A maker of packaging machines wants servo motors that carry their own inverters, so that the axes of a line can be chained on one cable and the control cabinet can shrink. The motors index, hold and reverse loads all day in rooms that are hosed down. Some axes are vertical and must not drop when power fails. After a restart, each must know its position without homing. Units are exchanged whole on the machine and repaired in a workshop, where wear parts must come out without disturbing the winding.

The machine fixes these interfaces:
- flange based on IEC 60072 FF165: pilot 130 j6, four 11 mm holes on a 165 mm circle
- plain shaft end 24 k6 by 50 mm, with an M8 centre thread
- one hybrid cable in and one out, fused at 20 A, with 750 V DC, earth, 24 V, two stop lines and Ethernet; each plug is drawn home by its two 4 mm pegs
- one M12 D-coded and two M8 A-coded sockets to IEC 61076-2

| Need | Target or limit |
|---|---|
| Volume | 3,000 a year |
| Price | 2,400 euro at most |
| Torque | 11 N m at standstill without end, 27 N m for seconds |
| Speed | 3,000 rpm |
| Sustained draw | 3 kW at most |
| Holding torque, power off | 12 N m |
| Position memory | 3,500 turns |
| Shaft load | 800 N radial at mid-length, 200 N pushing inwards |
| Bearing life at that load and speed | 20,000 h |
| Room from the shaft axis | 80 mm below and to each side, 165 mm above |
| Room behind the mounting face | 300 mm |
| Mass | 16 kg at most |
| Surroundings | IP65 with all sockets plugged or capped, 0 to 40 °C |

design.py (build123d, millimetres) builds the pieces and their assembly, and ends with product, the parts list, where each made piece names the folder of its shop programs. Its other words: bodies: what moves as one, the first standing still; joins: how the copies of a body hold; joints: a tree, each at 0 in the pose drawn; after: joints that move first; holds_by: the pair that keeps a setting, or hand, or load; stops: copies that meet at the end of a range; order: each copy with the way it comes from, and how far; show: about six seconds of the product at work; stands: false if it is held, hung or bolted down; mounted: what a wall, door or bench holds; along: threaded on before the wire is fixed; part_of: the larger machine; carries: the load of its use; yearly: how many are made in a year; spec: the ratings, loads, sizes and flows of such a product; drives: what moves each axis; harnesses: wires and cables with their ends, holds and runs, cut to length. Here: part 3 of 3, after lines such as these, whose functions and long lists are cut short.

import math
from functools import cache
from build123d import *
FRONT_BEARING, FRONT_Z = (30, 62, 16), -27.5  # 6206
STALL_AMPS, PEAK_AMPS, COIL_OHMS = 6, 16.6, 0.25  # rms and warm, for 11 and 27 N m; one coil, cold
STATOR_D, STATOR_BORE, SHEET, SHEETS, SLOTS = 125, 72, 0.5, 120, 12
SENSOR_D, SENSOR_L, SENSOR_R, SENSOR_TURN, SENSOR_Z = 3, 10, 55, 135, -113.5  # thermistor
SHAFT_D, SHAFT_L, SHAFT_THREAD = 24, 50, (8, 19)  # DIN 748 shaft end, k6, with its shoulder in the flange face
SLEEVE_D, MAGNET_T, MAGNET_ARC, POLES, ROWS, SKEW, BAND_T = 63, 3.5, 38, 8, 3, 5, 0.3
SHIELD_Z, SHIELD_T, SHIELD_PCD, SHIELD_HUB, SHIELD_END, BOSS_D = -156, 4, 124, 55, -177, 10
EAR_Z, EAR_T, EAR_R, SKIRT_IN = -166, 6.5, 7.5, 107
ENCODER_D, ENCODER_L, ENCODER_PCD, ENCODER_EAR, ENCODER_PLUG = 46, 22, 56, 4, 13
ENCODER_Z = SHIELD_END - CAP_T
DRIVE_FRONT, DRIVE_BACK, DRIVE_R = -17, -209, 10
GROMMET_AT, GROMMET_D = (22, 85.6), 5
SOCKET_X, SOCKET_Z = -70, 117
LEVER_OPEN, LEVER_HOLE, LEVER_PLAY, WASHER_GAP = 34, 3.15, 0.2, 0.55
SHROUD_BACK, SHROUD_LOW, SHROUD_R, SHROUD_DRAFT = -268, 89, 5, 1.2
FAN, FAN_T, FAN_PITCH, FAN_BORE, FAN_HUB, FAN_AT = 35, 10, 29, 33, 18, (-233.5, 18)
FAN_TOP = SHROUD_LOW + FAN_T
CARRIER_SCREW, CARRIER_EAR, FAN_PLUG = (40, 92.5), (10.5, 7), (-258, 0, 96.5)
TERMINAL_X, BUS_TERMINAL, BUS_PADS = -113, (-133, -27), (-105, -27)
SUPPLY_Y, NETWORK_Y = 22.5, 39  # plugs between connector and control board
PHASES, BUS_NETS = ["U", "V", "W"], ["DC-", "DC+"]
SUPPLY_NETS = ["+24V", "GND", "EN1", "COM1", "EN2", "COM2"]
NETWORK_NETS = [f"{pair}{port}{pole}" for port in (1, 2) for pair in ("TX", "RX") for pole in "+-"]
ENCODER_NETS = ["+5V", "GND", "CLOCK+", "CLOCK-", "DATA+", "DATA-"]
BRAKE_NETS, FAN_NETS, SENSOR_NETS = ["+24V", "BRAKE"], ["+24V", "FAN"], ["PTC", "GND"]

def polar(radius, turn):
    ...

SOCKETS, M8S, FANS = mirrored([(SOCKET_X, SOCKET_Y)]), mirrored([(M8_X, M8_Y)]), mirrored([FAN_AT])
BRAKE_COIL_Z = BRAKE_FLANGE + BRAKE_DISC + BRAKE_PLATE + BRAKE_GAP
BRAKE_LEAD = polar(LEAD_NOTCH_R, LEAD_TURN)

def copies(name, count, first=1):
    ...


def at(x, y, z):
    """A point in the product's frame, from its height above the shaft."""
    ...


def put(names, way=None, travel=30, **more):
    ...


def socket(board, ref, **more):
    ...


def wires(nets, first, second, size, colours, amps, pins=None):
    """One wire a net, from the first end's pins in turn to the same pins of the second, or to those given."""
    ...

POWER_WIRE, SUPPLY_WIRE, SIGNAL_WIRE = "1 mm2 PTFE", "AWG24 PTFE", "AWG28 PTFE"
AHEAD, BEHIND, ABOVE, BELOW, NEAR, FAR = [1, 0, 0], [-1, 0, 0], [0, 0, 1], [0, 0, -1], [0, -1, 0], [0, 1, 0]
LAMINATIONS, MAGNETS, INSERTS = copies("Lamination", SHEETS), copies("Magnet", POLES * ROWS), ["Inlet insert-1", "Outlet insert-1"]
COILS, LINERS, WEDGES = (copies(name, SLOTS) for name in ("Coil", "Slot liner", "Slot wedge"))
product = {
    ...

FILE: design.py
    "joints": [
        {"name": "shaft", "type": "hinge", "on": "frame", "moves": "rotor", "at": at(FRONT_Z + FRONT_BEARING[2] / 2, 0, 0), "axis": AHEAD},
        *[{"name": f"{side} latch", "type": "hinge", "on": "frame", "moves": f"{side} lever", "at": at(*SOCKETS[k], SOCKET_Z), "axis": FAR, "range": [0, LEVER_OPEN],
           "holds_by": [f"Lever wave washer-{2 * k + 1}", f"Latch lever-{k + 1}"]} for k, side in enumerate(("near", "far"))],
        *[{"name": f"{side} fan", "type": "hinge", "on": "frame", "moves": f"{side} impeller", "at": at(*FANS[k], SHROUD_LOW + FAN_T / 2), "axis": ABOVE} for k, side in enumerate(("near", "far"))],
    ],
    "stops": [{"joint": f"{side} latch", "at": end, "between": [f"Latch lever-{k}", other]} for k, side in enumerate(("near", "far"), 1)
              for end, other in ((0, f"Socket shell-{k}"), (LEVER_OPEN, "Drive lid-1"))],
    "drives": [
        {"joint": "shaft", "by": [COILS[SLOTS // 4], MAGNETS[POLES + 2]], "rated": 11, "peak": 27, "speed": 3000 * 6, "brake": True},  # rated at low speed; at 3000 rpm heat allows about 7 N m without end
        *[{"joint": f"{side} fan", "by": [f"Fan frame-{k + 1}", f"Fan rotor-{k + 1}"], "rated": 0.0005, "peak": 0.001, "speed": 8000 * 6} for k, side in enumerate(("near", "far"))],
    ],
    "carries": [{"on": ["Shaft-1"], "newtons": 800}],
    "stands": False, "mounted": ["Front flange-1"], "part_of": "packaging machine",
    "spec": {
        "size": [318, 142, 218],
        "grams": 13800,
        "mates": [["Front flange-1", "PCD 165"]], "volts": 750, "watts": 3000,
        "ip": 65,  # with a plug or cap on every socket
        "loads": [{"on": "Shaft-1", "newtons": 800, "way": BELOW, "at": at(SHAFT_L / 2, 0, 0)}, {"on": "Shaft-1", "newtons": 200, "way": BEHIND, "at": at(SHAFT_L, 0, 0)},
                  {"joint": "shaft", "newton_metres": 27}],
    },
    # Rails:   750 V DC, 4.4 A (20 A looped through), from the hybrid sockets over a 10 A fuse in each pole and harness DC bus to the link (10.7 uF, clamped from 900 V) and the power module.
    #          24 V, 1.3 A (10 A looped through), from the hybrid sockets over a 2 A fuse and harness Supply to the control board.
    #          5 V, 0.7 A, stepped down from 24 V by U8; 3.3 V, 0.45 A, from 5 V by U9. Earth: from the hybrid sockets over 2.5 mm2 and more of board copper to the earth post.
    # Motor:   6 A rms at stall, 16.6 A rms (23.5 A at the crest) for seconds, from the power module (25 A) over terminal J2 and harness Phases. Its thermistor: harness Thermistor to an analogue input.
    # Brake:   24 V, 0.75 A, switched by Q1 over harness Brake. Fans: 24 V, 0.05 A each, switched by Q2 over harnesses Fan feed and Fans.
    # Encoder: 5 V, 0.1 A, clock and data through U4 and U5, past the TVS arrays D5 and D6, over harness Encoder. Triggers: M8 sockets, through optocouplers U11 and U12. Network: harness Ethernet to U2, M12 socket to U3.
    # Stop:    the machine's stop button opens two enable lines in the hybrid cable; through U6 and U10 they cut both sets of gate drivers and drop the brake. The processor can only read them.
    "harnesses": [  # the stator's leads are fed up their wire way through the open rear bore, before rotor and brake go in; all are only connected at the step named
        {"name": "Phases", "after": "@power stage",
         "ends": {"winding": socket("Star", "J1", out=BEHIND, after="@star"), "inverter": socket("Capacitor", "J2", out=BEHIND)},
         "runs": [["winding", 75, at(-125, 0, 55.5), at(-132, 0, 64), at(-132, 0, 92), "inverter"]],
         "wires": wires(PHASES, "winding", "inverter", POWER_WIRE, "brown black grey", [STALL_AMPS] * 3)},
        {"name": "Thermistor", "after": "@controller",
         "ends": {"winding": {"on": "Thermistor-1", "by": "lead", "at": at(SENSOR_Z, *polar(SENSOR_R, SENSOR_TURN)), "out": BEHIND, "row": FAR, "pitch": 1}, "input": socket("Control", "J4")},
         "runs": [{"via": ["winding", 110, at(-123, -32, 45), at(-131, -17, 51.5), at(-136, -6, 55), at(-139, 1, 66), at(-139, 4, 100), "input"], "cover": "sleeve"}],
         "wires": wires(SENSOR_NETS, "winding", "input", SIGNAL_WIRE, "white blue", [0.002] * 2)},
        {"name": "Brake", "after": "@controller",  # laid in the shield's notch on the bench, and fed up beside the encoder's lead while the cover is off
         "ends": {"coil": {"on": "Brake body-1", "by": "lead", "at": at(SHIELD_Z + BRAKE_COIL_Z, *BRAKE_LEAD), "out": BEHIND, "row": FAR, "pitch": 1}, "switch": socket("Control", "J3")},
         "runs": [{"via": ["coil", 98, at(EAR_Z, *BRAKE_LEAD), at(-176, 19, 62), at(-177, 18, 100), "switch"], "cover": "twisted"}],
         "wires": wires(BRAKE_NETS, "coil", "switch", "AWG26 PTFE", "red black", [0.75] * 2)},
        {"name": "Encoder", "after": "@controller",
         "ends": {"encoder": {"on": "Encoder case-1", "by": "JST GH 6", "at": at(ENCODER_Z - ENCODER_PLUG, 0, ENCODER_D / 2 + 2), "out": ABOVE, "row": FAR}, "input": socket("Control", "J5")},
         "runs": [{"via": ["encoder", 100, at(-192, 6, 40), at(-181, 19, 50), at(-179, 22, 75), at(-178, 23, 100), "input"], "cover": "twisted"}],
         "wires": wires(ENCODER_NETS, "encoder", "input", SIGNAL_WIRE, "red black violet yellow grey pink", [0.1] * 2 + [0.02] * 4)},
        {"name": "DC bus", "after": "@inlet",
         "ends": {"fuse": socket("Connector", "J1", out=ABOVE), "link": socket("Capacitor", "J1", out=AHEAD)},
         "runs": [["fuse", 31, at(-110, BUS_PADS[1], 113), "link"]],
         "wires": wires(BUS_NETS, "fuse", "link", POWER_WIRE, "black red", [4.4] * 2)},
        {"name": "Supply", "after": "@inlet",
         "ends": {"socket": socket("Connector", "J3", keyed="label"), "control": socket("Control", "J1", keyed="label")},
         "runs": [["socket", 39, at(-128, SUPPLY_Y, 100), "control"]],
         "wires": wires(SUPPLY_NETS, "socket", "control", SUPPLY_WIRE, "red black yellow brown orange white", [1.3] * 2 + [0.005] * 4, range(6, 0, -1))},
        {"name": "Ethernet", "after": "@inlet",
         "ends": {"socket": socket("Connector", "J4", keyed="label"), "control": socket("Control", "J2", keyed="label")},
         "runs": [{"via": ["control", 36, at(-128, NETWORK_Y, 100), "socket"], "cover": "twisted"}],
         "wires": wires(NETWORK_NETS, "control", "socket", SIGNAL_WIRE, "yellow orange white blue " * 2, [0.02] * 8, range(8, 0, -1))},
        {"name": "Fan feed", "after": "@fan module",  # threaded and given its housing while the casting is still empty
         "ends": {"switch": socket("Control", "J6", fitted_in_place=True, after="@controller"),
                  "coupling": {"on": "Fan frame-2", "by": "JST SM 4", "at": at(*FAN_PLUG), "out": FAR, "row": AHEAD, "mates": "Fans.plug"}},
         "holds": {"wall": {"by": "Grommet-1", "at": at(DRIVE_BACK + 2.5, *GROMMET_AT), "along": AHEAD},
                   **{end: {"by": "tape", "on": f"Fan frame-{k}", "at": at(FAN_AT[0] + side * (FAN / 2 - 2), 0, FAN_TOP + 1), "along": AHEAD}
                      for end, k, side in (("rear", 1, -1), ("front", 2, 1))}},  # lacing tape through the frames' free corner holes
         "runs": [["coupling", 48, at(-259, 23, 99), at(-260, 16, 104), at(-258, 3, 103), "rear", 33, at(FAN_AT[0], 0, 104), "front", 40,
                   at(-211.5, 8, 100), at(-212, 20, 97), at(-212, GROMMET_AT[0], 92), "wall", 45, at(-188, 21, 87), at(-182, 18.5, 100), "switch"]],
         "wires": wires(FAN_NETS * 2, "coupling", "switch", SIGNAL_WIRE, "red blue " * 2, [0.05] * 4)},
        {"name": "Fans", "after": "@fan module",  # they unplug under the shroud, and the drive stays shut
         "ends": {**{side: {"on": f"Fan frame-{k + 1}", "by": "lead", "at": at(FAN_AT[0] - FAN / 2 + 0.6, y, FAN_TOP), "out": ABOVE, "row": FAR, "pitch": 1}
                     for k, (side, y) in enumerate((("near", -6.5), ("far", 6.5)))},
                  "plug": {"on": "Fan frame-1", "by": "JST SM 4", "at": at(*FAN_PLUG), "out": NEAR, "row": AHEAD, "mates": "Fan feed.coupling"}},
         "holds": {"fork": {"at": at(-256, -19, 105), "along": NEAR}},
         "runs": [["near", 19, at(-253, -9, 105), "fork"], ["far", 33, at(-253, 1, 107), "fork"], ["fork", 25, at(-257, -26, 100.5), "plug"]],
         "wires": [*wires(FAN_NETS, "near", "plug", SIGNAL_WIRE, "red blue", [0.05] * 2), *wires(FAN_NETS, "far", "plug", SIGNAL_WIRE, "red blue", [0.05] * 2, (3, 4))]},
    ],
    "order": [
        {"group": "stator", "steps": [
            put(LAMINATIONS[0]), *[put(sheet, AHEAD, 10) for sheet in LAMINATIONS[1:]],
            put(LINERS, AHEAD, 70), put("End insulator-1", AHEAD), put("End insulator-2", BEHIND), put(COILS, in_place="wound"), put(WEDGES, AHEAD, 80),
            {"group": "star", "steps": [put("Star board-1"), put("Thermistor-1", AHEAD)]}, put("@star", BEHIND)]},
        {"group": "magnet rotor", "steps": [
            put("Shaft-1"), put(["Rotor key-1", "Brake key-1"], ABOVE), put("Rotor sleeve-1", BEHIND, 165),
            *[put(name, [0, *polar(1, k % POLES * 360 / POLES + k // POLES * SKEW + MAGNET_ARC / 2)], 20) for k, name in enumerate(MAGNETS)],
            put("Rotor band-1", BEHIND, 165)]},  # wound on wet and cured; the rotor is then trimmed to G2.5 by drilling the sleeve's two faces, and magnetised
        {"group": "front end", "steps": [
            put("Front flange-1"), put(["Front bearing inner ring-1", "Front bearing outer ring-1"], BEHIND), put("Bore circlip-1", BEHIND), put("Flange O-ring-1", BEHIND),
            put("@magnet rotor", BEHIND, 90), put("Front circlip-1", AHEAD, 65), put("Shaft seal-1", AHEAD, 65)]},
        {"group": "rear end", "steps": [put("Rear shield-1"), put(["Brake body-1", "Brake plate-1", "Brake rotor-1"], AHEAD), put(copies("Brake screw", 3), AHEAD, 60)]},
        put("Motor housing-1"), put("Dowel-1", AHEAD), put([*copies("Dowel", 2, 2), "Stator pin-1"], ABOVE),
        put("@stator", AHEAD, 110), put("@front end", AHEAD, 190), put(copies("Tie sealing washer", 4), BEHIND, 70), put(copies("Tie bolt", 4), BEHIND, 210),
        put("@rear end", BEHIND, 100), put(copies("Shield screw", 4), BEHIND, 70), put("Brake circlip-1", BEHIND, 65),
        put(["Rear bearing inner ring-1", "Rear bearing outer ring-1"], BEHIND, 60), put("Rear circlip-1", BEHIND, 45), put("Wave spring-1", BEHIND, 45),
        put("Bearing cap-1", BEHIND, 45), put(copies("Cap screw", 3), BEHIND, 45),
        put(["Encoder case-1", "Encoder hub-1"], BEHIND, 40), put(["Centre screw-1", *copies("Encoder screw", 2)], BEHIND, 40),
        put("Heat barrier-1", ABOVE), put(copies("Passage O-ring", 2), ABOVE), put("Drive housing-1", ABOVE), put(copies("Sealing washer", 4), ABOVE), put(copies("Drive screw", 4), ABOVE, 40), put("Grommet-1", BEHIND),
        {"group": "fan module", "steps": [
            put("Fan carrier-1"), *[put([f"Fan frame-{k}", f"Fan rotor-{k}"], ABOVE) for k in (1, 2)], put(copies("Fan screw", 4), ABOVE),
            put("End plate-1", AHEAD), put(copies("Carrier screw", 2), AHEAD)]},
        put("@fan module", BEHIND), put(copies("Plate screw", 2), BEHIND, 60),
        put(["Gap pad-1", *copies("Lower standoff", 4), "Earth post-1"], ABOVE),
        {"group": "power stage", "steps": [put("Capacitor board-1"), put("Stacking socket-1", ABOVE), put("Power module-1", BELOW), put(copies("Upper standoff", 4, 5), ABOVE)]},
        put("@power stage", ABOVE), put(copies("Lock washer", 4), ABOVE), put(copies("Module screw", 4), ABOVE), put(copies("Upper standoff", 4), ABOVE),
        {"group": "controller", "steps": [put("Control board-1"), put("Stacking header-1", BELOW), put(["Network socket-1", *copies("Trigger socket", 2)], ABOVE)]}, put("@controller", ABOVE),
        {"group": "inlet", "steps": [put("Connector board-1"), put(INSERTS, ABOVE), put(copies("Insert seal", 2), ABOVE)]}, put("@inlet", ABOVE),
        put(copies("Board screw", 8), ABOVE, 45), put("Lock washer-5", ABOVE, 50), put("Earth screw-1", ABOVE, 50),
        *[{"group": f"latch {k}", "steps": [
            put(f"Socket shell-{k}"), put(f"Latch lever-{k}", ABOVE),
            *[put(f"{name}-{2 * k - 1 + side}", way, 15) for side, way in enumerate((NEAR, FAR)) for name in ("Lever wave washer", "Pivot pin")]]} for k in (1, 2)],
        {"group": "lid", "steps": [
            put("Drive lid-1"), put(["Insulating sheet-1", "Lid gasket-1"], BELOW),
            put("Earth stud-1", ABOVE, 55), put("Earth washer-1", ABOVE, 45), put("Earth nut-1", ABOVE, 45)]},
        put("@lid", ABOVE, 55), put(copies("Lid sealing washer", 6), ABOVE, 50), put(copies("Lid screw", 6), ABOVE, 75),
        put(["Network nut-1", *copies("Trigger nut", 2)], ABOVE, 35),
        put(copies("Socket gasket", 2), ABOVE), put("@latch 1", ABOVE), put("@latch 2", ABOVE, 45), put(copies("Socket screw", 8), ABOVE, 45),
        put(copies("Insert screw", 4)[::2], BEHIND, 15), put(copies("Insert screw", 4)[1::2], AHEAD, 15),
        put(copies("Plate screw", 2, 3), BEHIND, 60), put("Fan shroud-1", BEHIND, 50), put(copies("Shroud screw", 2), BEHIND, 70),
        {"group": "cover", "steps": [put("Rear cover-1"), put("Cover gasket-1", AHEAD, 60)]},
        put("@cover", BEHIND, 115), put(copies("Lower cover screw", 2) + copies("Upper cover screw", 2), BEHIND, 125),
    ],
    "show": [
        {"move": {"near latch": LEVER_OPEN, "far latch": LEVER_OPEN}, "seconds": 0.8},
        {"move": {"near latch": 0, "far latch": 0}, "seconds": 0.8},
        {"move": {"shaft": 270, "near fan": 720, "far fan": 720}, "seconds": 1},
        {"move": {"shaft": 90, "near fan": 1440, "far fan": 1440}, "seconds": 1},
        {"move": {"shaft": 1440, "near fan": 3240, "far fan": 3240}, "seconds": 2.5, "steady": True},
    ],
}
